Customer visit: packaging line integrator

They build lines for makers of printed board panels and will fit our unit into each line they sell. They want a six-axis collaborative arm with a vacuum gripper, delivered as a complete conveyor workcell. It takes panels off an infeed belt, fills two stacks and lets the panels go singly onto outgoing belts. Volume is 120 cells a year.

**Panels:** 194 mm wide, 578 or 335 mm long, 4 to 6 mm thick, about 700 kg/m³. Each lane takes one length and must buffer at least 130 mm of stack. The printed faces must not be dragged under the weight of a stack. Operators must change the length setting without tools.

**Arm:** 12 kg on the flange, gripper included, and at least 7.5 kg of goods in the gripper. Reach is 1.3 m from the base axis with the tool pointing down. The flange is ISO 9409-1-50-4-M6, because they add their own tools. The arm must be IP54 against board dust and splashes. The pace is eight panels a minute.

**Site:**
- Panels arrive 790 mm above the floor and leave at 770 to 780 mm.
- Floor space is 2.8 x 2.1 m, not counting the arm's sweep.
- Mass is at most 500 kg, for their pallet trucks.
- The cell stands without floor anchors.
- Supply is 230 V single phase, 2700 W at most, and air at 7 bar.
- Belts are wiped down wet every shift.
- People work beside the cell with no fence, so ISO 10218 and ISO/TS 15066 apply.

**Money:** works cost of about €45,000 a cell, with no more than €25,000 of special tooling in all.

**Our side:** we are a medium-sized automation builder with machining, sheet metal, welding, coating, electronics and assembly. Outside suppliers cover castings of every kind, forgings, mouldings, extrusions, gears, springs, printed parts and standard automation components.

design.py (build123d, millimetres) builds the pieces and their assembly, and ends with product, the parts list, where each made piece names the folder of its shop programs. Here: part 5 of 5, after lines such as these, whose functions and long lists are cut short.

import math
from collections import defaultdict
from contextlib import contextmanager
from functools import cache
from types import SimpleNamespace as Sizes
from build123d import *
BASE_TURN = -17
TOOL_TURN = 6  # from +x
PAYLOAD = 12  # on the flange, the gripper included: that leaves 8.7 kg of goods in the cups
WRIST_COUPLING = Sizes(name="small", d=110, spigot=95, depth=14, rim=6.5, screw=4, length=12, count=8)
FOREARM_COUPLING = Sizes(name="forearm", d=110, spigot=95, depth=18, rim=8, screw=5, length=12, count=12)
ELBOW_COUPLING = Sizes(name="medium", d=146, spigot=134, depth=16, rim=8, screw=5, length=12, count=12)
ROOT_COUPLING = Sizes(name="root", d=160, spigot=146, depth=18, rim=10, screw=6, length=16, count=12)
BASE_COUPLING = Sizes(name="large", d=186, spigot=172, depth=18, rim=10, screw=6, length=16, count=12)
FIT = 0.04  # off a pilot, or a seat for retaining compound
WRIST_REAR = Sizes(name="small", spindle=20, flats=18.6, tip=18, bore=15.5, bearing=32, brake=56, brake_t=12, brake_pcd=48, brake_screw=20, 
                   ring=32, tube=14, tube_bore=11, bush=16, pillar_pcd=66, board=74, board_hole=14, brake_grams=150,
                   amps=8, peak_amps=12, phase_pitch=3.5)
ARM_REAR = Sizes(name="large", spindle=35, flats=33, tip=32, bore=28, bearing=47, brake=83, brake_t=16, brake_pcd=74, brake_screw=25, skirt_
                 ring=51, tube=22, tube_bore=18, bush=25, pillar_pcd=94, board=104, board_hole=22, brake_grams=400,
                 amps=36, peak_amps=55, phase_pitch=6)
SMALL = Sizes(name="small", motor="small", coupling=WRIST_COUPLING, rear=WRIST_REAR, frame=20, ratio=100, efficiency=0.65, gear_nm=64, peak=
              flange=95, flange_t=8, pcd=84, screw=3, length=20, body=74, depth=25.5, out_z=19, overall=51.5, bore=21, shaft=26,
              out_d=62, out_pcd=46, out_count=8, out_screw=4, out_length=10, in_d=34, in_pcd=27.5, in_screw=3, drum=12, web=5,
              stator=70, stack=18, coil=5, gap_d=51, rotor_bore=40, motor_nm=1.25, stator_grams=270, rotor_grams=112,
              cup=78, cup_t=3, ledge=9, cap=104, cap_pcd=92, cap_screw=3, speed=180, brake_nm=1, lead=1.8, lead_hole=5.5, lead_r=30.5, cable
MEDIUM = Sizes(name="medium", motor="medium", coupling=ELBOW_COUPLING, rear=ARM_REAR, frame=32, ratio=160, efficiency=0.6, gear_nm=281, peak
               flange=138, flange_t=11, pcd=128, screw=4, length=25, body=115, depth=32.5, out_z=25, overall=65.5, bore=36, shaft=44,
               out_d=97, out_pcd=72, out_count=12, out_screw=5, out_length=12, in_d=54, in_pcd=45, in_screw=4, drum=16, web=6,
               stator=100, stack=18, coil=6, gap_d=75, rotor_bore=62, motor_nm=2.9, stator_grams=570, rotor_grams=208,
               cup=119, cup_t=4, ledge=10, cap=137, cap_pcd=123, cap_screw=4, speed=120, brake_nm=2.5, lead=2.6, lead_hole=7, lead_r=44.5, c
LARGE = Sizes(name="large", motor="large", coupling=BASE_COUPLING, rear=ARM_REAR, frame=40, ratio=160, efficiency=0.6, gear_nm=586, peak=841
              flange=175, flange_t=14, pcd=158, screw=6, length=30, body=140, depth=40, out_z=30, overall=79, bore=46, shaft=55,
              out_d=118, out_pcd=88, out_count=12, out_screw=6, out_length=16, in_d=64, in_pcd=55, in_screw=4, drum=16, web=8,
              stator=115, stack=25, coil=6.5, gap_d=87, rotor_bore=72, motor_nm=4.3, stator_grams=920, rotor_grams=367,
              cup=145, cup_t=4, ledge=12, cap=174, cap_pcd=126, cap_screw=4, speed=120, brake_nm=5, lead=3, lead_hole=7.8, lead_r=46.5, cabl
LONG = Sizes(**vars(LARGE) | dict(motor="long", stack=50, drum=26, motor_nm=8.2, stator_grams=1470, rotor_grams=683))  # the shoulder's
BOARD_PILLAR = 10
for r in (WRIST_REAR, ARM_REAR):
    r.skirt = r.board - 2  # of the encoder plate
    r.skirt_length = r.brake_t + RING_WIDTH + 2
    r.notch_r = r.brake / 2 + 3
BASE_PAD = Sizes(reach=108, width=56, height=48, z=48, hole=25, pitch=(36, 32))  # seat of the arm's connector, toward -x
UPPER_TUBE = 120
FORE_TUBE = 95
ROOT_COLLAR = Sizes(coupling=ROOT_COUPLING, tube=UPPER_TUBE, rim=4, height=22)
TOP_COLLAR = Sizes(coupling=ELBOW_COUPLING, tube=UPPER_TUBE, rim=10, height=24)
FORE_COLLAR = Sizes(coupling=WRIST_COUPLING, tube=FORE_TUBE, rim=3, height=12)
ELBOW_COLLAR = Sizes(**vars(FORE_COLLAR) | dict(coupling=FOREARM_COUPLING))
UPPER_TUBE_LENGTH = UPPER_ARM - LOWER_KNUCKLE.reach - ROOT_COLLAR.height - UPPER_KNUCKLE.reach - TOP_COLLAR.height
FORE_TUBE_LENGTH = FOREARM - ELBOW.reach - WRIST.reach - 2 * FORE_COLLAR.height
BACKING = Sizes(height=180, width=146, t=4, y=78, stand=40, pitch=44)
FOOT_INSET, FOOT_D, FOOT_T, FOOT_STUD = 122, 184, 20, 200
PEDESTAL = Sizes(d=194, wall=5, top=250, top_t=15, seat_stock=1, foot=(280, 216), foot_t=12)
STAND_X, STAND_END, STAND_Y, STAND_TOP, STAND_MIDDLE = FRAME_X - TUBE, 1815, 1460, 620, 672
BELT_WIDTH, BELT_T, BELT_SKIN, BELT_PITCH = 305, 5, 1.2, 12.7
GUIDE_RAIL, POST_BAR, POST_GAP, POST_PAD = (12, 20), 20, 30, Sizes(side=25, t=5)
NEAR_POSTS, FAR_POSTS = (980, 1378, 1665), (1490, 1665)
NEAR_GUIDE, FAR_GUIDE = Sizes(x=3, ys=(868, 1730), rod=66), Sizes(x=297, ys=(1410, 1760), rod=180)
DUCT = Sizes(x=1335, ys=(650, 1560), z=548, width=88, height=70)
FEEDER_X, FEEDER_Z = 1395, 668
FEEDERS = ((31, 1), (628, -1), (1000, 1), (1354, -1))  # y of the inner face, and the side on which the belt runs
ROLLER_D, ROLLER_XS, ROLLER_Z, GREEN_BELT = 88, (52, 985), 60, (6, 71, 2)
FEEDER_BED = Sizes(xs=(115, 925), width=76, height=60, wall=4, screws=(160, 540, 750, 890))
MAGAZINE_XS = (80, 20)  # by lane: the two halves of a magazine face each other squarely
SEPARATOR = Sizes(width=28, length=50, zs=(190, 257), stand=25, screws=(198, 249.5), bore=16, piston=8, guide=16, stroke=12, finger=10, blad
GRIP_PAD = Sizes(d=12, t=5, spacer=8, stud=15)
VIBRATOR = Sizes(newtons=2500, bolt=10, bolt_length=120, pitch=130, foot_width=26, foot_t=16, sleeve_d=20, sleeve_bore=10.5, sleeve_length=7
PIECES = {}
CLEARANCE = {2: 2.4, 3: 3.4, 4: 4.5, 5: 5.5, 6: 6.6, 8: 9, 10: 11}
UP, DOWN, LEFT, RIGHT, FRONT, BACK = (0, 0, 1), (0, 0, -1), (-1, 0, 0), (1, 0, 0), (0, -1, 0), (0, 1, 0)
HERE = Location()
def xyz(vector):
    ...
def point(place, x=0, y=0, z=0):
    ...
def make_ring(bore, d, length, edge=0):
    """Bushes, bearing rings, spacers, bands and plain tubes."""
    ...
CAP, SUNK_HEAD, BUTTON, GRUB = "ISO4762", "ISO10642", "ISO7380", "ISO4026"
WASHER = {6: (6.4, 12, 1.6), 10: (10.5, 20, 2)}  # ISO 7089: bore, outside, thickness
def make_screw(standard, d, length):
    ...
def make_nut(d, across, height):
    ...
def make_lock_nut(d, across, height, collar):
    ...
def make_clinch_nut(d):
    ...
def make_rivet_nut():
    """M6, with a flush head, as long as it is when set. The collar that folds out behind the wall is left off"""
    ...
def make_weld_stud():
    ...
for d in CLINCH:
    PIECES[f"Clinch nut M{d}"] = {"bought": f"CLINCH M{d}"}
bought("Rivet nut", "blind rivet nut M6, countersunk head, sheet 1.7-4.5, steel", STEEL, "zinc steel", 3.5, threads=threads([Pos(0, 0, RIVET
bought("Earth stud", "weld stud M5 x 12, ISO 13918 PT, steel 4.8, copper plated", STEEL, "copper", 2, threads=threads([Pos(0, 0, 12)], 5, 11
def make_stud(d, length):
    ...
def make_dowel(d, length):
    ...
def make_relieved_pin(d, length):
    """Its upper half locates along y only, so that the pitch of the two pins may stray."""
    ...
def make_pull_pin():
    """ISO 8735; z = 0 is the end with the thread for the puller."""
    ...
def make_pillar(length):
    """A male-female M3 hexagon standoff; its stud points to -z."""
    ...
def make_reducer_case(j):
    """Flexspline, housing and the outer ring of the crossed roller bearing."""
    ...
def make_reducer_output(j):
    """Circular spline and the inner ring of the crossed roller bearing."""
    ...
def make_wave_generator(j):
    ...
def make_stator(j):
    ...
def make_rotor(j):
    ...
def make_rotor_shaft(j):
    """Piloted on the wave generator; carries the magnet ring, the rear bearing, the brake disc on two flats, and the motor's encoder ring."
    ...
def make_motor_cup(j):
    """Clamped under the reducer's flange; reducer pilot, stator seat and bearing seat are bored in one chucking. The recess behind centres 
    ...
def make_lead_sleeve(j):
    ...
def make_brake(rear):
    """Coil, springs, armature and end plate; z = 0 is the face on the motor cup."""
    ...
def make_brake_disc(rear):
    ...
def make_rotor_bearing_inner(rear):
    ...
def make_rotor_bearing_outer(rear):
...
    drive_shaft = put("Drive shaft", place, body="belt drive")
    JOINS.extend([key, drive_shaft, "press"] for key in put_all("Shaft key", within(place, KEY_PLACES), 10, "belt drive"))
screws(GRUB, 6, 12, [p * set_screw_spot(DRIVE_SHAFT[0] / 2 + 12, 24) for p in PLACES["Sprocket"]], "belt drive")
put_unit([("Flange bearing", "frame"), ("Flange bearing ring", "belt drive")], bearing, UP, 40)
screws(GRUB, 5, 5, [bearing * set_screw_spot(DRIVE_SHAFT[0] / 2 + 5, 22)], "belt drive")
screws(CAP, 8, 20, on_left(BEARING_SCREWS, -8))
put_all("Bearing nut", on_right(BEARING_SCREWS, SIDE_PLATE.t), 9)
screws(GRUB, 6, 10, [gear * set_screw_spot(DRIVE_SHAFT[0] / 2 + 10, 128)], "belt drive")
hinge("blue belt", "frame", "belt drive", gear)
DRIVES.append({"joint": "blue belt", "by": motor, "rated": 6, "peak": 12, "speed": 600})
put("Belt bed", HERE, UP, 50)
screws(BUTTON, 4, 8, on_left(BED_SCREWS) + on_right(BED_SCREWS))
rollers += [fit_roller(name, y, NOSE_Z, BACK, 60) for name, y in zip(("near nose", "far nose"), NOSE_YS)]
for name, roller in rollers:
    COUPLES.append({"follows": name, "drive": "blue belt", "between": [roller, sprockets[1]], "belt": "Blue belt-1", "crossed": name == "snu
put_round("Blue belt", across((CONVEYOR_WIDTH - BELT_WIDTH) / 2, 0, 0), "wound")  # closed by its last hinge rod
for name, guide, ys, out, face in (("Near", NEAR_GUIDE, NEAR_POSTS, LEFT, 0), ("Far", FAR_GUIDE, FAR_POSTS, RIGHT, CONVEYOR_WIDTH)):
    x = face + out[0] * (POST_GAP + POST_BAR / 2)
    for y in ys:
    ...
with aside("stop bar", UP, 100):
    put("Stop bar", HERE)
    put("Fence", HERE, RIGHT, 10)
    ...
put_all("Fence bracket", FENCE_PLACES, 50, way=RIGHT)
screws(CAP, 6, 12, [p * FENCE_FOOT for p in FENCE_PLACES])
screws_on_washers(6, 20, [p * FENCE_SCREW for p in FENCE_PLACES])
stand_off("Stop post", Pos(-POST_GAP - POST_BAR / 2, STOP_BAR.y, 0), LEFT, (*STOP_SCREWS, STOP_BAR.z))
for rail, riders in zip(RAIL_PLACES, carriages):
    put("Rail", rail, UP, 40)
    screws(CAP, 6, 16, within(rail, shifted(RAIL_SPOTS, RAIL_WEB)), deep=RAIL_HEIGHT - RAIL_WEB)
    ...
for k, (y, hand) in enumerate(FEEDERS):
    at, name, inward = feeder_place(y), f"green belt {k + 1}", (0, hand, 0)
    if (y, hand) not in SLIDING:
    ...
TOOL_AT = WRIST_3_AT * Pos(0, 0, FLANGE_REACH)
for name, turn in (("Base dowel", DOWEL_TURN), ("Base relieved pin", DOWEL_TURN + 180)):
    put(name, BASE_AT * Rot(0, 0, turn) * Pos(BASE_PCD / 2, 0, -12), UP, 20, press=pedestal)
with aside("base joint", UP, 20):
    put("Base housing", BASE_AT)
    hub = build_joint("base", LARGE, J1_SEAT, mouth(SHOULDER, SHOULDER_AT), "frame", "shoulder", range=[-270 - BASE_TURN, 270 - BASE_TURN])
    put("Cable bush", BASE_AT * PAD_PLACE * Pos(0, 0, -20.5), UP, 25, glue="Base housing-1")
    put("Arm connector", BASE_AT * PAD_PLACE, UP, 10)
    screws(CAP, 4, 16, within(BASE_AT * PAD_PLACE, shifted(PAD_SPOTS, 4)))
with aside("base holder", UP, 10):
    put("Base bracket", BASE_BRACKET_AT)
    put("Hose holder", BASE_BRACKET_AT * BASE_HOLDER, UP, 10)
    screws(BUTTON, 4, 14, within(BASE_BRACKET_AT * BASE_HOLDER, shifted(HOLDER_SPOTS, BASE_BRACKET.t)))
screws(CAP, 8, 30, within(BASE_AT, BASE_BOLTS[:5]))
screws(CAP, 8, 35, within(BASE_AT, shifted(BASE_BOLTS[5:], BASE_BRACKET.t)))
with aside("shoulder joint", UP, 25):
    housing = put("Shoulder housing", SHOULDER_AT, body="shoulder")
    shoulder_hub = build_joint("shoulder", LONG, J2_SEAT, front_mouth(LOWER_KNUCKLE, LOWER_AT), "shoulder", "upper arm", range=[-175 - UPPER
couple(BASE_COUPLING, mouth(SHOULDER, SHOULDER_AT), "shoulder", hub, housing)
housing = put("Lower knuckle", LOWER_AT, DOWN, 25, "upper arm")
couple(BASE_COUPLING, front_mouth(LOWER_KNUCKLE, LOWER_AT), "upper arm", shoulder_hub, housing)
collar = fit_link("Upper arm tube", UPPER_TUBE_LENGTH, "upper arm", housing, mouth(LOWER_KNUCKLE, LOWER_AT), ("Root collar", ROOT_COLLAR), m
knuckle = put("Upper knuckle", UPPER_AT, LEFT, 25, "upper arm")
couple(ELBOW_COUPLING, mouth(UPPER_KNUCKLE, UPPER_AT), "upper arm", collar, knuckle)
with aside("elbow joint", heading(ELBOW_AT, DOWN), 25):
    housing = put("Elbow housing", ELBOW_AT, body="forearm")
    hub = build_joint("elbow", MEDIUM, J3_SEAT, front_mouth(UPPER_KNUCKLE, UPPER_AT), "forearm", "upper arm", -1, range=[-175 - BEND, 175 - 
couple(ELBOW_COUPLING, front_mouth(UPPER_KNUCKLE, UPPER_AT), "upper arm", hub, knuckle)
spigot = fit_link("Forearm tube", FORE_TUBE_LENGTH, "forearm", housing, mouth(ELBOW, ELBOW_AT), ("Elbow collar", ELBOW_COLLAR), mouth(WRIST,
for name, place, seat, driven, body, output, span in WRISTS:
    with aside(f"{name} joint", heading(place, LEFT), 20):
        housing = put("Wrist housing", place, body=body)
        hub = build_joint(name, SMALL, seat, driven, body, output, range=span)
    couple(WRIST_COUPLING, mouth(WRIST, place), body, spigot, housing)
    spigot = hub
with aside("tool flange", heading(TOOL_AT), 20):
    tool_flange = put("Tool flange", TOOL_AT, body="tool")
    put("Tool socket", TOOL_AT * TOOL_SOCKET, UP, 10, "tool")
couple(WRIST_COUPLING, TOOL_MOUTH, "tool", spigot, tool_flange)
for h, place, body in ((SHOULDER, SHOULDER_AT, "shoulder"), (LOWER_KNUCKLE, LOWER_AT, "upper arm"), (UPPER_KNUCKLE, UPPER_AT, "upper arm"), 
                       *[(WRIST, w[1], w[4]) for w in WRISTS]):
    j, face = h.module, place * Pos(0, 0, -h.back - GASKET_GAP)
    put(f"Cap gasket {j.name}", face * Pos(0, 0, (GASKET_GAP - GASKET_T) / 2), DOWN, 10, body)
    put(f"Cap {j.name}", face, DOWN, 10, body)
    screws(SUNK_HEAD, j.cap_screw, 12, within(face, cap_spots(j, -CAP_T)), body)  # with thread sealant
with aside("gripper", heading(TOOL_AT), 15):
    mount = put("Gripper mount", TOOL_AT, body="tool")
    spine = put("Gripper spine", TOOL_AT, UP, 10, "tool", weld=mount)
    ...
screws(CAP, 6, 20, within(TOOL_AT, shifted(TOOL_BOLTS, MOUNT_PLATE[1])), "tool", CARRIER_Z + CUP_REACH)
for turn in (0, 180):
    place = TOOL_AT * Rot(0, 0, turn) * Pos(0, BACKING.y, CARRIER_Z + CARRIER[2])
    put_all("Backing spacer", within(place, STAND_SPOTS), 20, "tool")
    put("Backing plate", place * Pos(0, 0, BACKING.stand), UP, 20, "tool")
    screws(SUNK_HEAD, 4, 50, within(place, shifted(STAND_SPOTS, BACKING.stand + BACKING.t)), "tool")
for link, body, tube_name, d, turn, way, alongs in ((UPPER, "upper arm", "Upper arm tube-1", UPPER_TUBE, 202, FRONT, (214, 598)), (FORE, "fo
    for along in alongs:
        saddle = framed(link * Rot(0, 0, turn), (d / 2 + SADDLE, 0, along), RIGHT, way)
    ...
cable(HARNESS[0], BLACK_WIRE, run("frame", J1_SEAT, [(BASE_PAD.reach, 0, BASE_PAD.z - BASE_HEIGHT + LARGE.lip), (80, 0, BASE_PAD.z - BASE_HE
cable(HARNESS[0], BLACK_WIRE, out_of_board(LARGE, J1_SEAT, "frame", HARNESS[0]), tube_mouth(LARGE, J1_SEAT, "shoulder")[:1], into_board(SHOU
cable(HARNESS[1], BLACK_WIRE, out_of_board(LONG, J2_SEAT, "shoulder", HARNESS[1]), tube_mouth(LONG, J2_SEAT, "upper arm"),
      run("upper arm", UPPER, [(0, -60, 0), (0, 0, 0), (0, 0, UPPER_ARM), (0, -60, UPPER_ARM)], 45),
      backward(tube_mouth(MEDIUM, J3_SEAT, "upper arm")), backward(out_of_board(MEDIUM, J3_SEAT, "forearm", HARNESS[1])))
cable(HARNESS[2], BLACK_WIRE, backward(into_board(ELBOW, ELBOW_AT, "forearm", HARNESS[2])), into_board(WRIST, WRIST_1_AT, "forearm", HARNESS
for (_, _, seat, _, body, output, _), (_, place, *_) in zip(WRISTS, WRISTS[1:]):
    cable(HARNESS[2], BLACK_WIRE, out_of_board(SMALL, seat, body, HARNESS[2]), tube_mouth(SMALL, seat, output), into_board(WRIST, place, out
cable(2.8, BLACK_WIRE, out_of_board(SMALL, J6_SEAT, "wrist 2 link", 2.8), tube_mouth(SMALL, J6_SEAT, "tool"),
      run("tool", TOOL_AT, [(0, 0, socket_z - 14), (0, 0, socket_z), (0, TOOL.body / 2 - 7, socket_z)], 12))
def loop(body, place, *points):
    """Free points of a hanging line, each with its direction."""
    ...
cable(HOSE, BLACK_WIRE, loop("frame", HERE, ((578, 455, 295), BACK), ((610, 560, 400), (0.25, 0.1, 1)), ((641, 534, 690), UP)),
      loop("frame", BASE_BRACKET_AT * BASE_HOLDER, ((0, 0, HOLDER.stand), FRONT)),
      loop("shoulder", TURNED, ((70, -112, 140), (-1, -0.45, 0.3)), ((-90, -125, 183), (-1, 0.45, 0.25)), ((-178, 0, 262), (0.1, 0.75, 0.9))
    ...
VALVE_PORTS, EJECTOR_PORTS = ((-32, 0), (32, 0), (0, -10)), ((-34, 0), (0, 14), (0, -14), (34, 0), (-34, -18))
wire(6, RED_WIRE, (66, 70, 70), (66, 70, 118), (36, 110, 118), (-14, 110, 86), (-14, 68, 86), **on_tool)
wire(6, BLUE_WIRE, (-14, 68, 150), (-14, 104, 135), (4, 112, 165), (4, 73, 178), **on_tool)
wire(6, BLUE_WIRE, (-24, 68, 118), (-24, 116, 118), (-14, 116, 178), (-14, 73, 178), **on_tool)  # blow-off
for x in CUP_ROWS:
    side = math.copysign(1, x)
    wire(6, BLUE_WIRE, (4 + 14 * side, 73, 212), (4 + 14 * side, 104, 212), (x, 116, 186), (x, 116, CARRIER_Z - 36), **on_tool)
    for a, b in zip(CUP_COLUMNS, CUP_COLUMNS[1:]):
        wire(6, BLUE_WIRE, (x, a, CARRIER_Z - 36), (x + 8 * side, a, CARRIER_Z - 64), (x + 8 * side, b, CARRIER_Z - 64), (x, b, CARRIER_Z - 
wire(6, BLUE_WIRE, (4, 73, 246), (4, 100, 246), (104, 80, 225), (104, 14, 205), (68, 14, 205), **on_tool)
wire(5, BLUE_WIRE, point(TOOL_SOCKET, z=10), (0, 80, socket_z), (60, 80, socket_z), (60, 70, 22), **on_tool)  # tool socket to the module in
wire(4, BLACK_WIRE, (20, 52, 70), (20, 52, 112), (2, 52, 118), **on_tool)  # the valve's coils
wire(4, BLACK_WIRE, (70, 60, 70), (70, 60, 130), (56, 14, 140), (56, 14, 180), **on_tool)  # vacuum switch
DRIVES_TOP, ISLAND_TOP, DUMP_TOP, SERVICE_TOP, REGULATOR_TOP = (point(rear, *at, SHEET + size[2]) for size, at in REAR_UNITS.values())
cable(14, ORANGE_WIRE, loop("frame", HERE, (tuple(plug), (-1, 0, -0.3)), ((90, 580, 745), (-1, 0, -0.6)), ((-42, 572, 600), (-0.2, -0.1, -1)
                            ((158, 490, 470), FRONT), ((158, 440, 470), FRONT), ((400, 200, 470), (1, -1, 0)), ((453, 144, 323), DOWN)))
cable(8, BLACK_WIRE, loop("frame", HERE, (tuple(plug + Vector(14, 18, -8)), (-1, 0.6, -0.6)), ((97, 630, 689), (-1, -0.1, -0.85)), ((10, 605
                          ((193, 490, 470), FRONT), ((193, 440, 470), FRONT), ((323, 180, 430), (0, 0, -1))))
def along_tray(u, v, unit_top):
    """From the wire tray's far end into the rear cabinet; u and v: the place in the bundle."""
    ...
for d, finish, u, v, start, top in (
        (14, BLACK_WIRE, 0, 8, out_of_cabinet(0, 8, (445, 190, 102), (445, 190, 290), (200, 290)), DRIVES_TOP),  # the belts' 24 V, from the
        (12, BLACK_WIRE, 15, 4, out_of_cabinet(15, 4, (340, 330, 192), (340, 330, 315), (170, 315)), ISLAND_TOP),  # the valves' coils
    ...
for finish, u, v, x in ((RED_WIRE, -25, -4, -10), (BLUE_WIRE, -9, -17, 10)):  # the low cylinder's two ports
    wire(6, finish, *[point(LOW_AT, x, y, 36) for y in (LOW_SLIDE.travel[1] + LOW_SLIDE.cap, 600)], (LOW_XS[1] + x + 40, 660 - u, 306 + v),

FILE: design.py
for d, finish, level, start, end in (
        (8, BLUE_WIRE, 330, SERVICE_TOP + (0, 55, 0), DUMP_TOP + (0, -13, 0)),  # branch to dump valve
        (8, BLUE_WIRE, 360, DUMP_TOP + (0, 15, 0), ISLAND_TOP + (0, 90, 0)),  # and on to the island
        (4, ORANGE_WIRE, 360, DUMP_TOP, DRIVES_TOP + (40, 95, 0)),  # the dump valve's coils
        (6, RED_WIRE, 260, ISLAND_TOP + (-12, -78, 0), REGULATOR_TOP + (-12, 22, 0)),  # the 5/3 valve's two outlets
        (6, BLUE_WIRE, 260, ISLAND_TOP + (12, -78, 0), REGULATOR_TOP + (12, 22, 0))):
    wire(d, finish, start, (start.X, start.Y, level), (end.X, end.Y, level), end)

# Inside the front cabinet, and to the feeders and the sensors
for d, finish, *corners in (
        (7, BLACK_WIRE, (134, 20, 376), (134, 60, 376), (200, 60, 330), (484, 132, 330), (484, 132, 66)),  # inlet to mains breaker
        (7, BLACK_WIRE, (498, 132, 66), (498, 132, 310), (514, 78, 350), (514, 78, 403)),  # and on to the main switch
        (7, BLACK_WIRE, (520, 84, 403), (520, 84, 300), (130, 117, 240), (130, 117, 71)),
        (5, BLACK_WIRE, (508, 84, 403), (508, 84, 280), (407, 272, 230), (407, 272, 101)),
        (7, RED_WIRE, (160, 117, 71), (160, 117, 130), (220, 122, 130), (220, 122, 66)),  # 48 V to the breaker
        (7, RED_WIRE, (236, 122, 66), (236, 122, 150), (405, 122, 150), (405, 122, 86)),  # and on to the contactor
        (3, RED_WIRE, (228, 180, 82), (228, 180, 215), (400, 165, 215), (400, 165, 102)),  # brake rail: breaker to contactor
        (3, RED_WIRE, (425, 150, 102), (425, 150, 270), (40, 100, 270), (40, 100, 91), (32, 32, 91)),  # on to the key switch
        (3, RED_WIRE, (32, 32, 79), (50, 108, 79), (50, 108, 260), (317, 157, 260), (317, 157, 176)),  # and to the black cable's terminal
        (3, RED_WIRE, (490, 340, 92), (490, 340, 345), (457, 78, 345), (457, 78, 381)),  # release by hand: battery to lid button
        (3, RED_WIRE, (457, 66, 381), (457, 66, 355), (20, 90, 355), (20, 90, 85), (26, 32, 85)),  # and on to the key switch
        (5, RED_WIRE, (427, 272, 101), (427, 272, 205), (239, 272, 205), (239, 272, 76)),  # 24 V to the branch fuses
        (5, RED_WIRE, (217, 272, 76), (217, 272, 245), (340, 157, 245), (340, 157, 176)),  # and on to the controller
        (4, RED_WIRE, (228, 272, 76), (228, 272, 235), (478, 282, 235), (478, 282, 76)),  # and to the battery
        (5, RED_WIRE, (228, 340, 92), (228, 340, 255), (400, 190, 255), (400, 190, 102)),  # and, for the belts, to the contactor
        (4, RED_WIRE, (500, 282, 76), (500, 282, 210), (362, 157, 210), (362, 157, 176)),  # standby rail
        (4, GREY_WIRE, (42, 44, 376), (42, 110, 376), (290, 157, 300), (290, 157, 176)),  # stop button
        (4, GREY_WIRE, (355, 157, 176), (355, 157, 225), (425, 122, 225), (425, 122, 86)),  # contactor's coils
        (5, GREY_WIRE, (420, 190, 383), (420, 190, 310), (325, 157, 290), (325, 157, 176)),  # operator panel
        (4, GREY_WIRE, (568, 256, 403), (568, 256, 320), (310, 157, 310), (310, 157, 176)),  # beacon
        (3, GREY_WIRE, (110, 428, 170), (110, 428, 200), (285, 300, 225), (285, 300, 192))):  # fan
    wire(d, finish, *corners, place=cab)
earth_ways = [point(EARTH_BAR.at * way, z=-6) for way in EARTH_WAYS]
for start, rise, corners in zip(earth_ways, range(40, 120, 8), (
        ((100, 90, 110), (100, 117, 110), (100, 117, 71)),  # arm supply
        ((122, 50, 376), (122, 20, 376)),  # inlet
        ((185, 50, 370), (185, 12, 370)),  # front
        ((260, 60, 300), (260, 60, CAB_H - 12)),  # lid
        ((345, 100, 215), (438, 272, 215), (438, 272, 101)),  # logic supply
        ((330, 110, 205), (340, 412, 205), (340, 412, 100), *[point(cab.inverse() * FRAME_EARTH, z=z) for z in (100 - PEDESTAL.foot_t, 12)]),  # frame
        ((365, 55, 88), (365, 55, 14)))):  # floor
    wire(3, EARTH_WIRE, start, (start.X, start.Y, rise), *corners, place=cab)
cable(3, EARTH_WIRE, loop("frame", cab, (earth_ways[-1], UP), ((290, 110, 190), (-0.3, -0.5, 1))), loop("cabinet door", cab, ((260, 12, 130), FRONT)))
for k, (x, y, z) in enumerate(point(spot, z=-34) for spot in LID_BUTTONS):
    wire(4, GREY_WIRE, (x, y, z), (x, y, z - 36), (294 + 4 * k, 161, 300), (294 + 4 * k, 161, 176), place=cab)

for k, (x, y, z) in enumerate(point(spot, z=-34) for spot in LAMP_SPOTS):
    wire(4, GREY_WIRE, (x, y, z), (x, y + 28, z), (110, 70, 300), (268 + 3 * k, 153, 300), (268 + 3 * k, 153, 176), place=cab)
OVER_STAND = STAND_TOP + 22


def through_roof(k, y, unit_top):
    """Over the stand from y, down one of sixteen places in the roof's grommet, and on to a unit in the rear cabinet."""
    u, v, z = 9 * (k % 4 - 1.5), 9 * (k // 4 - 1.5), OVER_STAND
    x, hole_y, _ = point(ROOF_AT * ROOF_HOLE, u, v)
    return [(x, y, z), (x, hole_y, z), (x, hole_y, 470), (unit_top.X + u, unit_top.Y + v, 390), (unit_top.X + u, unit_top.Y + v, unit_top.Z)]


for k, (y, hand) in enumerate(FEEDERS):
    x, end = FEEDER_X + ROLLER_XS[0], y + hand * 118
    wire(5, GREY_WIRE, (x, end, FEEDER_Z + ROLLER_Z), (x, end + hand * 28, FEEDER_Z + ROLLER_Z), (x + 50, end + hand * 28, OVER_STAND), *through_roof(k, end + hand * 28, DRIVES_TOP))
    port, valve = MAGAZINE_XS[k // 2] + MAG.length / 2, -FP.t - UNIT_GRIP["Exhaust valve"]
    outlet = min(port - 5, OUTSIDE_UNITS["Exhaust valve"][0] + 22)
    wire(6, BLUE_WIRE, (port - 5, hand * -58, SEPARATOR.zs[0]), (outlet, hand * -58, 152), (outlet, hand * valve, 152), place=feeder_place(y))
    for n, (finish, first) in enumerate(((RED_WIRE, ((port + 6, -58, SEPARATOR.zs[0]), DOWN)), (BLUE_WIRE, ((148, valve, 128), (0.4, -1, -0.5))))):  # the separator's two air lines
        hanging = [first, ((188, -62, 90), (0.1, 0, -1))]
        if k < len(FEEDERS) - 1:
            x = FEEDER_X + 150 - 8 * n
            hanging += [((180, -40, 10), (-0.3, 0.2, -1)), ((140, 10, -26), (-0.1, 1, 0))]
            onward = [(x, y + hand * 100, OVER_STAND), (x, y + hand * 140, OVER_STAND), *through_roof(4 + 4 * n + k, y + hand * 140, ISLAND_TOP)]
        else:  # the far feeder's go through the duct, and down to the wire tray
            inlet, outlet = (point(DUCT_AT * spot, 8 * n - 4, 8 * n - 4) for spot in (DUCT_INLET, DUCT_OUTLET))
            level, (u, v) = DUCT.z + DUCT.height / 2, ((24, -4), (20, -16))[n]
            onward = [(FEEDER_X + 110, inlet.Y, 675), (inlet.X, inlet.Y, 675), (inlet.X, inlet.Y, level), (outlet.X, outlet.Y, level), (outlet.X, outlet.Y, 500),
                      (1372, 800, 490 - 8 * n), (1372, 680 - u, 480 - 8 * n), *along_tray(u, v, ISLAND_TOP)]
        cable(6, finish, loop("frame", feeder_place(y) * Pos(-8 * n, 0, 0), *[((u, hand * v, w), (du, hand * dv, dw)) for (u, v, w), (du, dv, dw) in hanging]), run("frame", HERE, onward, 20))
    if hand > 0:
        wire(6, BLACK_WIRE, point(feeder_place(y), 329, -25, 38), *through_roof(12 + k, y - 25, ISLAND_TOP))  # vibrator
near_eye, far_eye = point(STOP_SENSOR.place * STOP_SENSOR.aim, -6, -6, 5.5), point(FENCE_SENSOR.place * FENCE_SENSOR.aim, 8, 17.5, 5.5)
wire(4, BLACK_WIRE, near_eye, (352, near_eye.Y, 846), (352, 820, 838), (365, 760, 740), (365, 740, 480), (228, 500, 445), (228, 410, 445), (280, 385, 445), (280, 385, 427))  # sensors
wire(4, BLACK_WIRE, far_eye, (660, 1380, 820), (660, 1380, 400), (660, 640, 380), (584, 560, 376), (584, 300, 376), (584, 300, 480), (320, 300, 480), (320, 300, 427))
(x, y, z), gland = point(INFEED_AT, 0, -INFEED.length / 2, 7), point(cab * GLANDS[6][1])
wire(6, GREY_WIRE, (x, y, z + 3), (x, 786, z + 3), (x, 794, 552), (gland.X, 794, 552), (gland.X, 520, 500), (gland.X, 510, gland.Z), (gland.X, 370, gland.Z), (300, 345, gland.Z), (300, 345, 427))  # infeed socket


def copies(name, piece):
    return [place * piece for place in PLACES[name]]


if __name__ == "__main__":
    assembly = Compound(children=[
        *copies("Front rail", make_frame_tube("Front rail")),  # Front rail
        *copies("Right rail", make_frame_tube("Right rail")),  # Right rail
        *copies("Left rail", make_frame_tube("Left rail")),  # Left rail
        *copies("Back rail", make_frame_tube("Back rail")),  # Back rail
        *copies("Cross rail", make_frame_tube("Cross rail")),  # Cross rail
        *copies("Pedestal rail", make_frame_tube("Pedestal rail")),  # Pedestal rail
        *copies("Tank rail", make_frame_tube("Tank rail")),  # Tank rail
        *copies("Low rail", make_frame_tube("Low rail")),  # Low rail
        *copies("Low strut", make_frame_tube("Low strut")),  # Low strut
        *copies("Foot plate", make_foot_plate()),  # Foot plate
        *copies("Conveyor post", make_frame_tube("Conveyor post")),  # Conveyor post
        *copies("Conveyor end", make_frame_tube("Conveyor end")),  # Conveyor end
        *copies("Conveyor beam", make_frame_tube("Conveyor beam")),  # Conveyor beam
        *copies("Front post", make_frame_tube("Front post")),  # Front post
        *copies("Middle post", make_frame_tube("Middle post")),  # Middle post
        *copies("Back post", make_frame_tube("Back post")),  # Back post
        *copies("Inner beam", make_frame_tube("Inner beam")),  # Inner beam
        *copies("Stand end", make_frame_tube("Stand end")),  # Stand end
        *copies("Outer beam", make_frame_tube("Outer beam")),  # Outer beam
        *copies("Stand tie", make_frame_tube("Stand tie")),  # Stand tie
        *copies("Rail pad", make_rail_pad()),  # Rail pad
        *copies("Rear roof", make_rear_roof()),  # Rear roof
        *copies("Bed post", make_frame_tube("Bed post")),  # Bed post
        *copies("Bed seat", make_seat_plate(CLEARANCE[6])),  # Bed seat
        *copies("Duct post", make_frame_tube("Duct post")),  # Duct post
        *copies("Duct seat", make_seat_plate(6)),  # Duct seat
        *copies("Pedestal foot", make_pedestal_foot()),  # Pedestal foot
        *copies("Pedestal tube", make_pedestal_tube()),  # Pedestal tube
        *copies("Pedestal top", make_pedestal_top()),  # Pedestal top
        *copies("Rivet nut", make_rivet_nut()),  # Rivet nut
        *copies("Foot stud", make_stud(24, FOOT_STUD)),  # Foot stud
        *copies("Foot disc", make_foot_disc()),  # Foot disc
        *copies("Foot nut", make_nut(24, 36, 21.5)),  # Foot nut
        *copies("Tank", make_tank()),  # Tank
        *copies("Cap screw M6x20", make_screw(CAP, 6, 20)),  # Cap screw M6x20
        *copies("Wire tray", make_wire_tray()),  # Wire tray
        *copies("Button screw M6x16", make_screw(BUTTON, 6, 16)),  # Button screw M6x16
        *copies("Low cylinder", make_low_cylinder()),  # Low cylinder
        *copies("Low carriage", make_low_carriage()),  # Low carriage
        *copies("Low bracket", make_low_bracket()),  # Low bracket
        *copies("Cap screw M6x12", make_screw(CAP, 6, 12)),  # Cap screw M6x12
        *copies("Duct", make_duct()),  # Duct
        *copies("Duct end", make_duct_end()),  # Duct end
        *copies("Duct cover", make_duct_cover()),  # Duct cover
        *copies("Clinch nut M4", make_clinch_nut(4)),  # Clinch nut M4
        *copies("Button screw M4x6", make_screw(BUTTON, 4, 6)),  # Button screw M4x6
        *copies("Button screw M6x10", make_screw(BUTTON, 6, 10)),  # Button screw M6x10
        *copies("Duct lid", make_duct_lid()),  # Duct lid
        *copies("Bed profile", make_bed_profile()),  # Bed profile
        *copies("Cabinet floor", make_cabinet_floor()),  # Cabinet floor
        *copies("Arm supply", make_cabinet_unit(CABINET_UNITS["Arm supply"][0])),  # Arm supply
        *copies("Controller", make_cabinet_unit(CABINET_UNITS["Controller"][0])),  # Controller
        *copies("Logic supply", make_cabinet_unit(CABINET_UNITS["Logic supply"][0])),  # Logic supply
        *copies("Safety contactor", make_cabinet_unit(CABINET_UNITS["Safety contactor"][0])),  # Safety contactor
        *copies("Arm breaker", make_cabinet_unit(CABINET_UNITS["Arm breaker"][0])),  # Arm breaker
        *copies("Branch fuses", make_cabinet_unit(CABINET_UNITS["Branch fuses"][0])),  # Branch fuses
        *copies("Buffer battery", make_cabinet_unit(CABINET_UNITS["Buffer battery"][0])),  # Buffer battery
        *copies("Mains breaker", make_cabinet_unit(CABINET_UNITS["Mains breaker"][0])),  # Mains breaker
        *copies("Earth bar", make_earth_bar()),  # Earth bar
        *copies("Button screw M5x10", make_screw(BUTTON, 5, 10)),  # Button screw M5x10
        *copies("Earth nut", make_nut(5, 8, 4.7)),  # Earth nut
        *copies("Cabinet back", make_cabinet_back()),  # Cabinet back
        *copies("Filter fan", make_vent(fan=True)),  # Filter fan
        *copies("Button screw M4x10", make_screw(BUTTON, 4, 10)),  # Button screw M4x10
        *copies("Vent", make_vent()),  # Vent
        *copies("Grommet 50", make_grommet(50)),  # Grommet 50
        *copies("Cable gland 14", make_cable_gland(14)),  # Cable gland 14
        *copies("Gland nut M20", make_nut(20, 26, 5)),  # Gland nut M20
        *copies("Cable gland 8", make_cable_gland(8)),  # Cable gland 8
        *copies("Cable gland 6", make_cable_gland(6)),  # Cable gland 6
        *copies("Cable gland 4", make_cable_gland(4)),  # Cable gland 4
        *copies("Cable gland 3", make_cable_gland(3)),  # Cable gland 3
        *copies("Gland nut M12", make_nut(12, 17, 5)),  # Gland nut M12
        *copies("Cabinet lid", make_cabinet_lid()),  # Cabinet lid
        *copies("Earth stud", make_weld_stud()),  # Earth stud
        *copies("Lid button", make_panel_device(29, 6)),  # Lid button
        *copies("Panel nut", make_nut(22, 27, 5)),  # Panel nut
        *copies("Switch guard", make_switch_guard()),  # Switch guard
        *copies("Switch handle", make_switch_handle()),  # Switch handle
        *copies("Beacon foot", make_beacon_foot()),  # Beacon foot
        *copies("Beacon lens", make_beacon_lens()),  # Beacon lens
        *copies("Operator panel", make_operator_panel()),  # Operator panel
        *copies("Panel screen", make_screen(158, 98)),  # Panel screen
        *copies("Cabinet front", make_cabinet_front()),  # Cabinet front
        *copies("Clinch nut M3", make_clinch_nut(3)),  # Clinch nut M3
        *copies("Stop body", make_stop_body()),  # Stop body
        *copies("Stop head", make_stop_head()),  # Stop head
        *copies("Inlet", make_inlet()),  # Inlet
        *copies("Hinge post", make_hinge_post()),  # Hinge post
        *copies("Button screw M3x8", make_screw(BUTTON, 3, 8)),  # Button screw M3x8
        *copies("Lamp plate", make_lamp_plate()),  # Lamp plate
        *copies("Red lamp", make_panel_device(26, 10)),  # Red lamp
        *copies("Green lamp", make_panel_device(26, 10)),  # Green lamp
        *copies("White lamp", make_panel_device(26, 10)),  # White lamp
        *copies("Reset button", make_panel_device(26, 10)),  # Reset button
        *copies("Mode switch", make_panel_device(26, 10)),  # Mode switch
        *copies("Air switch", make_panel_device(26, 10)),  # Air switch
        *copies("Key switch", make_panel_device(26, 10)),  # Key switch
        *copies("Service socket", make_panel_device(26, 10)),  # Service socket
        *copies("Entry plate", make_entry_plate()),  # Entry plate
        *copies("Button screw M3x6", make_screw(BUTTON, 3, 6)),  # Button screw M3x6
        *copies("Entry frame", make_entry_frame()),  # Entry frame
        *copies("Button screw M4x8", make_screw(BUTTON, 4, 8)),  # Button screw M4x8
        *copies("Door post", make_door_post()),  # Door post
        *copies("Cabinet door", make_cabinet_door()),  # Cabinet door
        *copies("Lock body", make_lock_body(False)),  # Lock body
        *copies("Lock insert", make_lock_insert(False)),  # Lock insert
        *copies("Hinge leaf", make_hinge_leaf(-1)),  # Hinge leaf
        *copies("Hinge door leaf", make_hinge_leaf(1)),  # Hinge door leaf
        *copies("Countersunk screw M4x8", make_screw(SUNK_HEAD, 4, 8)),  # Countersunk screw M4x8
        *copies("Lock tongue", make_lock_tongue()),  # Lock tongue
        *copies("Button screw M6x8", make_screw(BUTTON, 6, 8)),  # Button screw M6x8
        *copies("Cabinet side", make_cabinet_side()),  # Cabinet side
        *copies("Pendant", make_pendant()),  # Pendant
        *copies("Pendant screen", make_screen(128, 158)),  # Pendant screen
        *copies("Pendant stop", make_pendant_stop()),  # Pendant stop
        *copies("Rear inner wall", make_rear_inner_wall()),  # Rear inner wall
        *copies("Grommet 70", make_grommet(70)),  # Grommet 70
        *copies("Rear floor", make_rear_floor()),  # Rear floor
        *copies("Belt drive unit", make_cabinet_unit(REAR_UNITS["Belt drive unit"][0])),  # Belt drive unit
        *copies("Valve island", make_cabinet_unit(REAR_UNITS["Valve island"][0])),  # Valve island
        *copies("Dump valve", make_cabinet_unit(REAR_UNITS["Dump valve"][0])),  # Dump valve
        *copies("Air service unit", make_cabinet_unit(REAR_UNITS["Air service unit"][0])),  # Air service unit
        *copies("Low regulator", make_cabinet_unit(REAR_UNITS["Low regulator"][0])),  # Low regulator
        *copies("Rear outer wall", make_rear_outer_wall()),  # Rear outer wall
        *copies("Rear door", make_rear_door()),  # Rear door
        *copies("Knob lock body", make_lock_body(True)),  # Knob lock body
        *copies("Knob lock insert", make_lock_insert(True)),  # Knob lock insert
        *copies("Rear back", make_rear_back()),  # Rear back
        *copies("Near side plate", make_conveyor_side(True)),  # Near side plate
        *copies("Clinch nut M6", make_clinch_nut(6)),  # Clinch nut M6
        *copies("Far side plate", make_conveyor_side(False)),  # Far side plate
        *copies("Conveyor tie", make_tapped_rod(16, INSIDE, 6, 18)),  # Conveyor tie
        *copies("Nip guard", make_nip_guard()),  # Nip guard
        *copies("Infeed socket", make_infeed_socket()),  # Infeed socket
        *copies("Cap screw M3x16 stainless", make_screw(CAP, 3, 16)),  # Cap screw M3x16 stainless
        *copies("Cap screw M4x20 stainless", make_screw(CAP, 4, 20)),  # Cap screw M4x20 stainless
        *copies("Cap screw M4x30 stainless", make_screw(CAP, 4, 30)),  # Cap screw M4x30 stainless
        *copies("Cap screw M6x12 stainless", make_screw(CAP, 6, 12)),  # Cap screw M6x12 stainless
        *copies("Cap screw M6x16 stainless", make_screw(CAP, 6, 16)),  # Cap screw M6x16 stainless
        *copies("Cap screw M6x20 stainless", make_screw(CAP, 6, 20)),  # Cap screw M6x20 stainless
        *copies("Cap screw M6x30 stainless", make_screw(CAP, 6, 30)),  # Cap screw M6x30 stainless
        *copies("Cap screw M6x16", make_screw(CAP, 6, 16)),  # Cap screw M6x16
        *copies("Sprocket", make_sprocket()),  # Sprocket
        *copies("Drive shaft", make_drive_shaft()),  # Drive shaft
        *copies("Shaft key", make_shaft_key()),  # Shaft key
        *copies("Set screw M6x12", make_screw(GRUB, 6, 12)),  # Set screw M6x12
        *copies("Flange bearing", make_flange_bearing()),  # Flange bearing
        *copies("Flange bearing ring", make_flange_bearing_ring()),  # Flange bearing ring
        *copies("Set screw M5x5", make_screw(GRUB, 5, 5)),  # Set screw M5x5
        *copies("Cap screw M8x20 stainless", make_screw(CAP, 8, 20)),  # Cap screw M8x20 stainless
        *copies("Bearing nut", make_nut(8, 13, 6.8)),  # Bearing nut
        *copies("Gearmotor", make_gearmotor()),  # Gearmotor
        *copies("Gearmotor output", make_gearmotor_output()),  # Gearmotor output
        *copies("Button screw M6x12", make_screw(BUTTON, 6, 12)),  # Button screw M6x12
        *copies("Set screw M6x10", make_screw(GRUB, 6, 10)),  # Set screw M6x10
        *copies("Belt bed", make_belt_bed()),  # Belt bed
        *copies("Nose axle", make_tapped_rod(15, INSIDE, 6, 15)),  # Nose axle
        *copies("Nose roller", make_nose_roller()),  # Nose roller
        *copies("Blue belt", make_belt(BLUE_WHEELS, BELT_SKIN, BELT_WIDTH, BELT_PITCH)),  # Blue belt
        *copies("Post spacer", make_ring(6.4, 12, POST_GAP - POST_PAD.t)),  # Post spacer
        *copies("Guide post", make_guide_post()),  # Guide post
        *copies("Post pad", make_post_pad()),  # Post pad
        *copies("Thumb screw", make_thumb_screw()),  # Thumb screw
        *copies("Near guide", make_guide_rail(NEAR_GUIDE, NEAR_POSTS)),  # Near guide
        *copies("Near guide rod", make_tapped_rod(10, NEAR_GUIDE.rod, 5, 14, 1)),  # Near guide rod
        *copies("Countersunk screw M5x20 stainless", make_screw(SUNK_HEAD, 5, 20)),  # Countersunk screw M5x20 stainless
        *copies("Guide knob", make_star_knob(6, 15)),  # Guide knob
        *copies("Far guide", make_guide_rail(FAR_GUIDE, FAR_POSTS)),  # Far guide
        *copies("Far guide rod", make_tapped_rod(10, FAR_GUIDE.rod, 5, 14, 1)),  # Far guide rod
        *copies("Stop bar", make_stop_bar()),  # Stop bar
        *copies("Fence", make_fence()),  # Fence
        *copies("Cap screw M6x35 stainless", make_screw(CAP, 6, 35)),  # Cap screw M6x35 stainless
        *copies("Sensor bracket", make_sensor_bracket(STOP_SENSOR)),  # Sensor bracket
        *copies("Tall sensor bracket", make_sensor_bracket(FENCE_SENSOR)),  # Tall sensor bracket
        *copies("Button screw M4x12", make_screw(BUTTON, 4, 12)),  # Button screw M4x12
        *copies("Sensor", make_sensor()),  # Sensor
        *copies("Cap screw M3x16", make_screw(CAP, 3, 16)),  # Cap screw M3x16
        *copies("Fence bracket", make_fence_bracket()),  # Fence bracket
        *copies("Washer M6", make_ring(*WASHER[6])),  # Washer M6
        *copies("Stop post", make_stop_post()),  # Stop post
        *copies("Rail", make_rail()),  # Rail
        *copies("Carriage", make_carriage()),  # Carriage
        *copies("Feeder saddle", make_feeder_saddle()),  # Feeder saddle
        *copies("Saddle knob", make_star_knob(8, 30)),  # Saddle knob
        *copies("Feeder block", make_feeder_block()),  # Feeder block
        *copies("Feeder plate right", make_feeder_plate(1)),  # Feeder plate right
        *copies("Feeder strip", make_feeder_strip()),  # Feeder strip
        *copies("Exhaust valve", make_exhaust_valve()),  # Exhaust valve
        *copies("Button screw M5x12", make_screw(BUTTON, 5, 12)),  # Button screw M5x12
        *copies("Separator", make_separator()),  # Separator
        *copies("Blade finger", make_blade_finger()),  # Blade finger
        *copies("Pad finger", make_pad_finger()),  # Pad finger
        *copies("Separator blade", make_separator_blade()),  # Separator blade
        *copies("Separator pad", make_separator_pad()),  # Separator pad
        *copies("Pad spacer", make_ring(4.3, GRIP_PAD.d, GRIP_PAD.spacer)),  # Pad spacer
        *copies("Separator spacer", make_ring(4.3, 8, SEPARATOR.stand)),  # Separator spacer
        *copies("Countersunk screw M3x8 stainless", make_screw(SUNK_HEAD, 3, 8)),  # Countersunk screw M3x8 stainless
        *copies("Button screw M4x35", make_screw(BUTTON, 4, 35)),  # Button screw M4x35
        *copies("Cap screw M4x30", make_screw(CAP, 4, 30)),  # Cap screw M4x30
        *copies("Tensioner", make_tensioner()),  # Tensioner
        *copies("Cap screw M4x20", make_screw(CAP, 4, 20)),  # Cap screw M4x20
        *copies("Vibrator", make_vibrator()),  # Vibrator
        *copies("Washer M10", make_ring(*WASHER[10])),  # Washer M10
        *copies("Cap screw M10x120", make_screw(CAP, 10, 120)),  # Cap screw M10x120
        *copies("Vibrator sleeve", make_ring(VIBRATOR.sleeve_bore, VIBRATOR.sleeve_d, VIBRATOR.sleeve_length)),  # Vibrator sleeve
        *copies("Vibrator nut", make_lock_nut(10, 16, 8.4, 3)),  # Vibrator nut
        *copies("Cap screw M4x16", make_screw(CAP, 4, 16)),  # Cap screw M4x16
        *copies("Countersunk screw M6x70 stainless", make_screw(SUNK_HEAD, 6, 70)),  # Countersunk screw M6x70 stainless
        *copies("Feeder bed", make_feeder_bed()),  # Feeder bed

        *copies("Drum axle", make_drum_axle()),  # Drum axle
        *copies("Drum shell", make_roller_shell(42)),  # Drum shell
        *copies("Idler axle", make_tapped_rod(25, FEEDER_BED.width, 10, 22)),  # Idler axle
        *copies("Idler shell", make_roller_shell(0)),  # Idler shell
        *copies("Button screw M10x25", make_screw(BUTTON, 10, 25)),  # Button screw M10x25
        *copies("Green belt", make_belt(GREEN_WHEELS, GREEN_BELT[2], GREEN_BELT[1] - GREEN_BELT[0])),  # Green belt
        *copies("Idler stay", make_idler_stay()),  # Idler stay
        *copies("Idler block", make_idler_block()),  # Idler block
        *copies("Button screw M10x40", make_screw(BUTTON, 10, 40)),  # Button screw M10x40
        *copies("Cap screw M6x30", make_screw(CAP, 6, 30)),  # Cap screw M6x30
        *copies("Magazine bracket", make_magazine_bracket()),  # Magazine bracket
        *copies("Tall angle", make_magazine_angle(MAG.tall)),  # Tall angle
        *copies("Magazine tie", make_magazine_tie()),  # Magazine tie
        *copies("Feeder plate left", make_feeder_plate(-1)),  # Feeder plate left
        *copies("Countersunk screw M6x25 stainless", make_screw(SUNK_HEAD, 6, 25)),  # Countersunk screw M6x25 stainless
        *copies("Short angle", make_magazine_angle(MAG.short)),  # Short angle
        *copies("Base dowel", make_dowel(8, 24)),  # Base dowel
        *copies("Base relieved pin", make_relieved_pin(8, 24)),  # Base relieved pin
        *copies("Base housing", make_base_housing()),  # Base housing
        *copies("Reducer case large", make_reducer_case(LARGE)),  # Reducer case large
        *copies("Reducer output large", make_reducer_output(LARGE)),  # Reducer output large
        *copies("Wave generator large", make_wave_generator(LARGE)),  # Wave generator large
        *copies("Rotor shaft large", make_rotor_shaft(LARGE)),  # Rotor shaft large
        *copies("Rotor large", make_rotor(LARGE)),  # Rotor large
        *copies("Motor cup large", make_motor_cup(LARGE)),  # Motor cup large
        *copies("Lead sleeve large", make_lead_sleeve(LARGE)),  # Lead sleeve large
        *copies("Rotor bearing inner large", make_rotor_bearing_inner(ARM_REAR)),  # Rotor bearing inner large
        *copies("Rotor bearing outer large", make_rotor_bearing_outer(ARM_REAR)),  # Rotor bearing outer large
        *copies("Stator large", make_stator(LARGE)),  # Stator large
        *copies("Brake large", make_brake(ARM_REAR)),  # Brake large
        *copies("Brake disc large", make_brake_disc(ARM_REAR)),  # Brake disc large
        *copies("Countersunk screw M3x25", make_screw(SUNK_HEAD, 3, 25)),  # Countersunk screw M3x25
        *copies("Motor encoder ring large", make_encoder_ring(ARM_REAR, ARM_REAR.tip)),  # Motor encoder ring large
        *copies("Encoder plate large", make_encoder_plate(ARM_REAR)),  # Encoder plate large
        *copies("Tube bush large", make_tube_bush(ARM_REAR)),  # Tube bush large
        *copies("Motor read head", make_read_head(2)),  # Motor read head
        *copies("Output read head", make_read_head(CLEARANCE[2])),  # Output read head
        *copies("Cap screw M2x12", make_screw(CAP, 2, 12)),  # Cap screw M2x12
        *copies("Heat block", make_heat_block()),  # Heat block
        *copies("Heat pad", make_heat_pad()),  # Heat pad
        *copies("Cap screw M3x30", make_screw(CAP, 3, 30)),  # Cap screw M3x30
        *copies("Pillar M3x10", make_pillar(BOARD_PILLAR)),  # Pillar M3x10
        *copies("Output hub large", make_output_hub(LARGE)),  # Output hub large
        *copies("Hub dowel large", make_relieved_pin(LARGE.out_screw, 2 * LARGE.web)),  # Hub dowel large
        *copies("Cable tube large", make_cable_tube(LARGE)),  # Cable tube large
        *copies("Joint seal large", make_joint_seal(LARGE)),  # Joint seal large
        *copies("Output encoder ring large", make_encoder_ring(ARM_REAR, ARM_REAR.tube - 0.5)),  # Output encoder ring large
        *copies("Drive board large", make_drive_board(ARM_REAR)),  # Drive board large
        *copies("Board grommet large", make_board_grommet(ARM_REAR)),  # Board grommet large
        *copies("Cap screw M3x6", make_screw(CAP, 3, 6)),  # Cap screw M3x6
        *copies("Base bracket", make_base_bracket()),  # Base bracket
        *copies("Hose holder", make_hose_holder()),  # Hose holder
        *copies("Button screw M4x14", make_screw(BUTTON, 4, 14)),  # Button screw M4x14
        *copies("Cap screw M8x30", make_screw(CAP, 8, 30)),  # Cap screw M8x30
        *copies("Cap screw M8x35", make_screw(CAP, 8, 35)),  # Cap screw M8x35
        *copies("Cable bush", make_ring(BASE_PAD.hole - 3, BASE_PAD.hole - FIT, 20)),  # Cable bush
        *copies("Arm connector", make_arm_connector()),  # Arm connector
        *copies("Shoulder housing", make_housing("Shoulder housing")),  # Shoulder housing
        *copies("Rotor shaft long", make_rotor_shaft(LONG)),  # Rotor shaft long
        *copies("Rotor long", make_rotor(LONG)),  # Rotor long
        *copies("Motor cup long", make_motor_cup(LONG)),  # Motor cup long
        *copies("Stator long", make_stator(LONG)),  # Stator long
        *copies("Cable tube long", make_cable_tube(LONG)),  # Cable tube long
        *copies("Coupling pin", make_pull_pin()),  # Coupling pin
        *copies("Countersunk screw M6x16", make_screw(SUNK_HEAD, 6, 16)),  # Countersunk screw M6x16
        *copies("Cover band large", make_cover_band(BASE_COUPLING)),  # Cover band large
        *copies("Lower knuckle", make_housing("Lower knuckle")),  # Lower knuckle
        *copies("Upper arm tube", make_link_tube(UPPER_TUBE, UPPER_TUBE_LENGTH)),  # Upper arm tube
        *copies("Root collar", make_collar(ROOT_COLLAR)),  # Root collar
        *copies("Top collar", make_collar(TOP_COLLAR)),  # Top collar
        *copies("Cover band root", make_cover_band(ROOT_COUPLING)),  # Cover band root
        *copies("Upper knuckle", make_housing("Upper knuckle")),  # Upper knuckle
        *copies("Countersunk screw M5x12", make_screw(SUNK_HEAD, 5, 12)),  # Countersunk screw M5x12
        *copies("Cover band medium", make_cover_band(ELBOW_COUPLING)),  # Cover band medium
        *copies("Elbow housing", make_housing("Elbow housing")),  # Elbow housing
        *copies("Reducer case medium", make_reducer_case(MEDIUM)),  # Reducer case medium
        *copies("Reducer output medium", make_reducer_output(MEDIUM)),  # Reducer output medium
        *copies("Wave generator medium", make_wave_generator(MEDIUM)),  # Wave generator medium
        *copies("Rotor shaft medium", make_rotor_shaft(MEDIUM)),  # Rotor shaft medium
        *copies("Rotor medium", make_rotor(MEDIUM)),  # Rotor medium
        *copies("Motor cup medium", make_motor_cup(MEDIUM)),  # Motor cup medium
        *copies("Lead sleeve medium", make_lead_sleeve(MEDIUM)),  # Lead sleeve medium
        *copies("Stator medium", make_stator(MEDIUM)),  # Stator medium
        *copies("Brake medium", make_brake(ARM_REAR)),  # Brake medium
        *copies("Brake disc medium", make_brake_disc(ARM_REAR)),  # Brake disc medium
        *copies("Drive board medium", make_drive_board(ARM_REAR)),  # Drive board medium
        *copies("Cap screw M4x25", make_screw(CAP, 4, 25)),  # Cap screw M4x25
        *copies("Output hub medium", make_output_hub(MEDIUM)),  # Output hub medium
        *copies("Hub dowel medium", make_relieved_pin(MEDIUM.out_screw, 2 * MEDIUM.web)),  # Hub dowel medium
        *copies("Cable tube medium", make_cable_tube(MEDIUM)),  # Cable tube medium
        *copies("Joint seal medium", make_joint_seal(MEDIUM)),  # Joint seal medium
        *copies("Cap screw M5x12", make_screw(CAP, 5, 12)),  # Cap screw M5x12
        *copies("Forearm tube", make_link_tube(FORE_TUBE, FORE_TUBE_LENGTH)),  # Forearm tube
        *copies("Elbow collar", make_collar(ELBOW_COLLAR)),  # Elbow collar
        *copies("Cover band forearm", make_cover_band(FOREARM_COUPLING)),  # Cover band forearm
        *copies("Forearm collar", make_collar(FORE_COLLAR)),  # Forearm collar
        *copies("Countersunk screw M4x12", make_screw(SUNK_HEAD, 4, 12)),  # Countersunk screw M4x12
        *copies("Cover band small", make_cover_band(WRIST_COUPLING)),  # Cover band small
        *copies("Wrist housing", make_housing("Wrist housing")),  # Wrist housing
        *copies("Reducer case small", make_reducer_case(SMALL)),  # Reducer case small
        *copies("Reducer output small", make_reducer_output(SMALL)),  # Reducer output small
        *copies("Wave generator small", make_wave_generator(SMALL)),  # Wave generator small
        *copies("Rotor shaft small", make_rotor_shaft(SMALL)),  # Rotor shaft small
        *copies("Rotor small", make_rotor(SMALL)),  # Rotor small
        *copies("Motor cup small", make_motor_cup(SMALL)),  # Motor cup small
        *copies("Lead sleeve small", make_lead_sleeve(SMALL)),  # Lead sleeve small
        *copies("Rotor bearing inner small", make_rotor_bearing_inner(WRIST_REAR)),  # Rotor bearing inner small
        *copies("Rotor bearing outer small", make_rotor_bearing_outer(WRIST_REAR)),  # Rotor bearing outer small
        *copies("Stator small", make_stator(SMALL)),  # Stator small
        *copies("Brake small", make_brake(WRIST_REAR)),  # Brake small
        *copies("Brake disc small", make_brake_disc(WRIST_REAR)),  # Brake disc small
        *copies("Countersunk screw M3x20", make_screw(SUNK_HEAD, 3, 20)),  # Countersunk screw M3x20
        *copies("Motor encoder ring small", make_encoder_ring(WRIST_REAR, WRIST_REAR.tip)),  # Motor encoder ring small
        *copies("Encoder plate small", make_encoder_plate(WRIST_REAR)),  # Encoder plate small
        *copies("Tube bush small", make_tube_bush(WRIST_REAR)),  # Tube bush small
        *copies("Cap screw M3x20", make_screw(CAP, 3, 20)),  # Cap screw M3x20
        *copies("Output hub small", make_output_hub(SMALL)),  # Output hub small
        *copies("Hub dowel small", make_relieved_pin(SMALL.out_screw, 2 * SMALL.web)),  # Hub dowel small
        *copies("Cable tube small", make_cable_tube(SMALL)),  # Cable tube small
        *copies("Joint seal small", make_joint_seal(SMALL)),  # Joint seal small
        *copies("Cap screw M4x10", make_screw(CAP, 4, 10)),  # Cap screw M4x10
        *copies("Output encoder ring small", make_encoder_ring(WRIST_REAR, WRIST_REAR.tube - 0.5)),  # Output encoder ring small
        *copies("Drive board small", make_drive_board(WRIST_REAR)),  # Drive board small
        *copies("Board grommet small", make_board_grommet(WRIST_REAR)),  # Board grommet small
        *copies("Tool flange", make_tool_flange()),  # Tool flange
        *copies("Tool socket", make_tool_socket()),  # Tool socket
        *copies("Cap gasket large", make_cap_gasket(LARGE)),  # Cap gasket large
        *copies("Cap large", make_cap(LARGE)),  # Cap large
        *copies("Cap gasket medium", make_cap_gasket(MEDIUM)),  # Cap gasket medium
        *copies("Cap medium", make_cap(MEDIUM)),  # Cap medium
        *copies("Cap gasket small", make_cap_gasket(SMALL)),  # Cap gasket small
        *copies("Cap small", make_cap(SMALL)),  # Cap small
        *copies("Countersunk screw M3x12", make_screw(SUNK_HEAD, 3, 12)),  # Countersunk screw M3x12
        *copies("Gripper mount", make_gripper_mount()),  # Gripper mount
        *copies("Gripper spine", make_gripper_spine()),  # Gripper spine
        *copies("Gripper plate", make_gripper_plate()),  # Gripper plate
        *copies("Tool dowel", make_dowel(6, 16)),  # Tool dowel
        *copies("Tool pilot", make_tool_pilot()),  # Tool pilot
        *copies("Cup stem", make_cup_stem()),  # Cup stem
        *copies("Vacuum cup", make_vacuum_cup()),  # Vacuum cup
        *copies("Stem nut", make_nut(10, 16, 8.4)),  # Stem nut
        *copies("Hose end", make_hose_end()),  # Hose end
        *copies("Gripper valve", make_air_unit(80, 32, 25, VALVE_PORTS)),  # Gripper valve
        *copies("Ejector", make_air_unit(84, 50, 30, EJECTOR_PORTS)),  # Ejector
        *copies("Cap screw M4x35", make_screw(CAP, 4, 35)),  # Cap screw M4x35
        *copies("Vacuum switch", make_air_unit(50, 28, 25, [(0, 0)])),  # Vacuum switch
        *copies("Backing spacer", make_ring(4.3, 12, BACKING.stand)),  # Backing spacer
        *copies("Backing plate", make_backing_plate()),  # Backing plate
        *copies("Countersunk screw M4x50", make_screw(SUNK_HEAD, 4, 50)),  # Countersunk screw M4x50
        *copies("Tube band 120", make_tube_band(UPPER_TUBE)),  # Tube band 120
        *copies("Hose bracket", make_hose_bracket()),  # Hose bracket
        *copies("Tube band 95", make_tube_band(FORE_TUBE)),  # Tube band 95
    ])

    lifted, over_belt = {"shoulder": -12, "elbow": -24, "wrist 1": 36}, {"shoulder": -5.5, "elbow": -14.5, "wrist 1": 107.5}
    feeders = lambda joint, to: {f"{joint} {k + 1}": to for k in range(len(FEEDERS))}

    product = {
        "name": "Six-axis collaborative arm in a conveyor workcell",
        "yearly": 120,
        "pieces": PIECES,
        "bodies": dict(BODIES),
        "joins": JOINS,
        "joints": JOINTS,
        "stops": STOPS,
        "couples": COUPLES,
        "drives": DRIVES,
        "tools": [{"on": tool_flange, "at": xyz(TOOL_AT.position), "payload_kg": PAYLOAD}],
        "cables": CABLES,
        "order": ORDER[0],
        "show": [
            {"move": {**lifted, "blue belt": 360}, "seconds": 1},
            {"move": {**over_belt, "base": 128.7, "wrist 2": TOOL_TURN - BASE_TURN, "wrist 3": 111.7, "blue belt": 900, **feeders("pad", SEPARATOR.stroke)}, "seconds": 1.5},
            {"move": {"shoulder": 4, "elbow": -8.8, "wrist 1": 92.3, **feeders("blade", -SEPARATOR.stroke)}, "seconds": 0.7},
            {"move": {**over_belt, **feeders("blade", 0)}, "seconds": 0.6},
            {"move": {**lifted, "base": 0, "wrist 2": 0, "wrist 3": 0, **feeders("pad", 0)}, "seconds": 1.5},
            {"move": {"shoulder": 0, "elbow": 0, "wrist 1": 0, **feeders("green belt", 360)}, "seconds": 1},
        ],
        # IP54 holds for the arm; the cabinets, with their vents and open grommets, are IP20
        "spec": {"grams": 410000, "volts": 230, "watts": 2700, "ip": 54},
    }
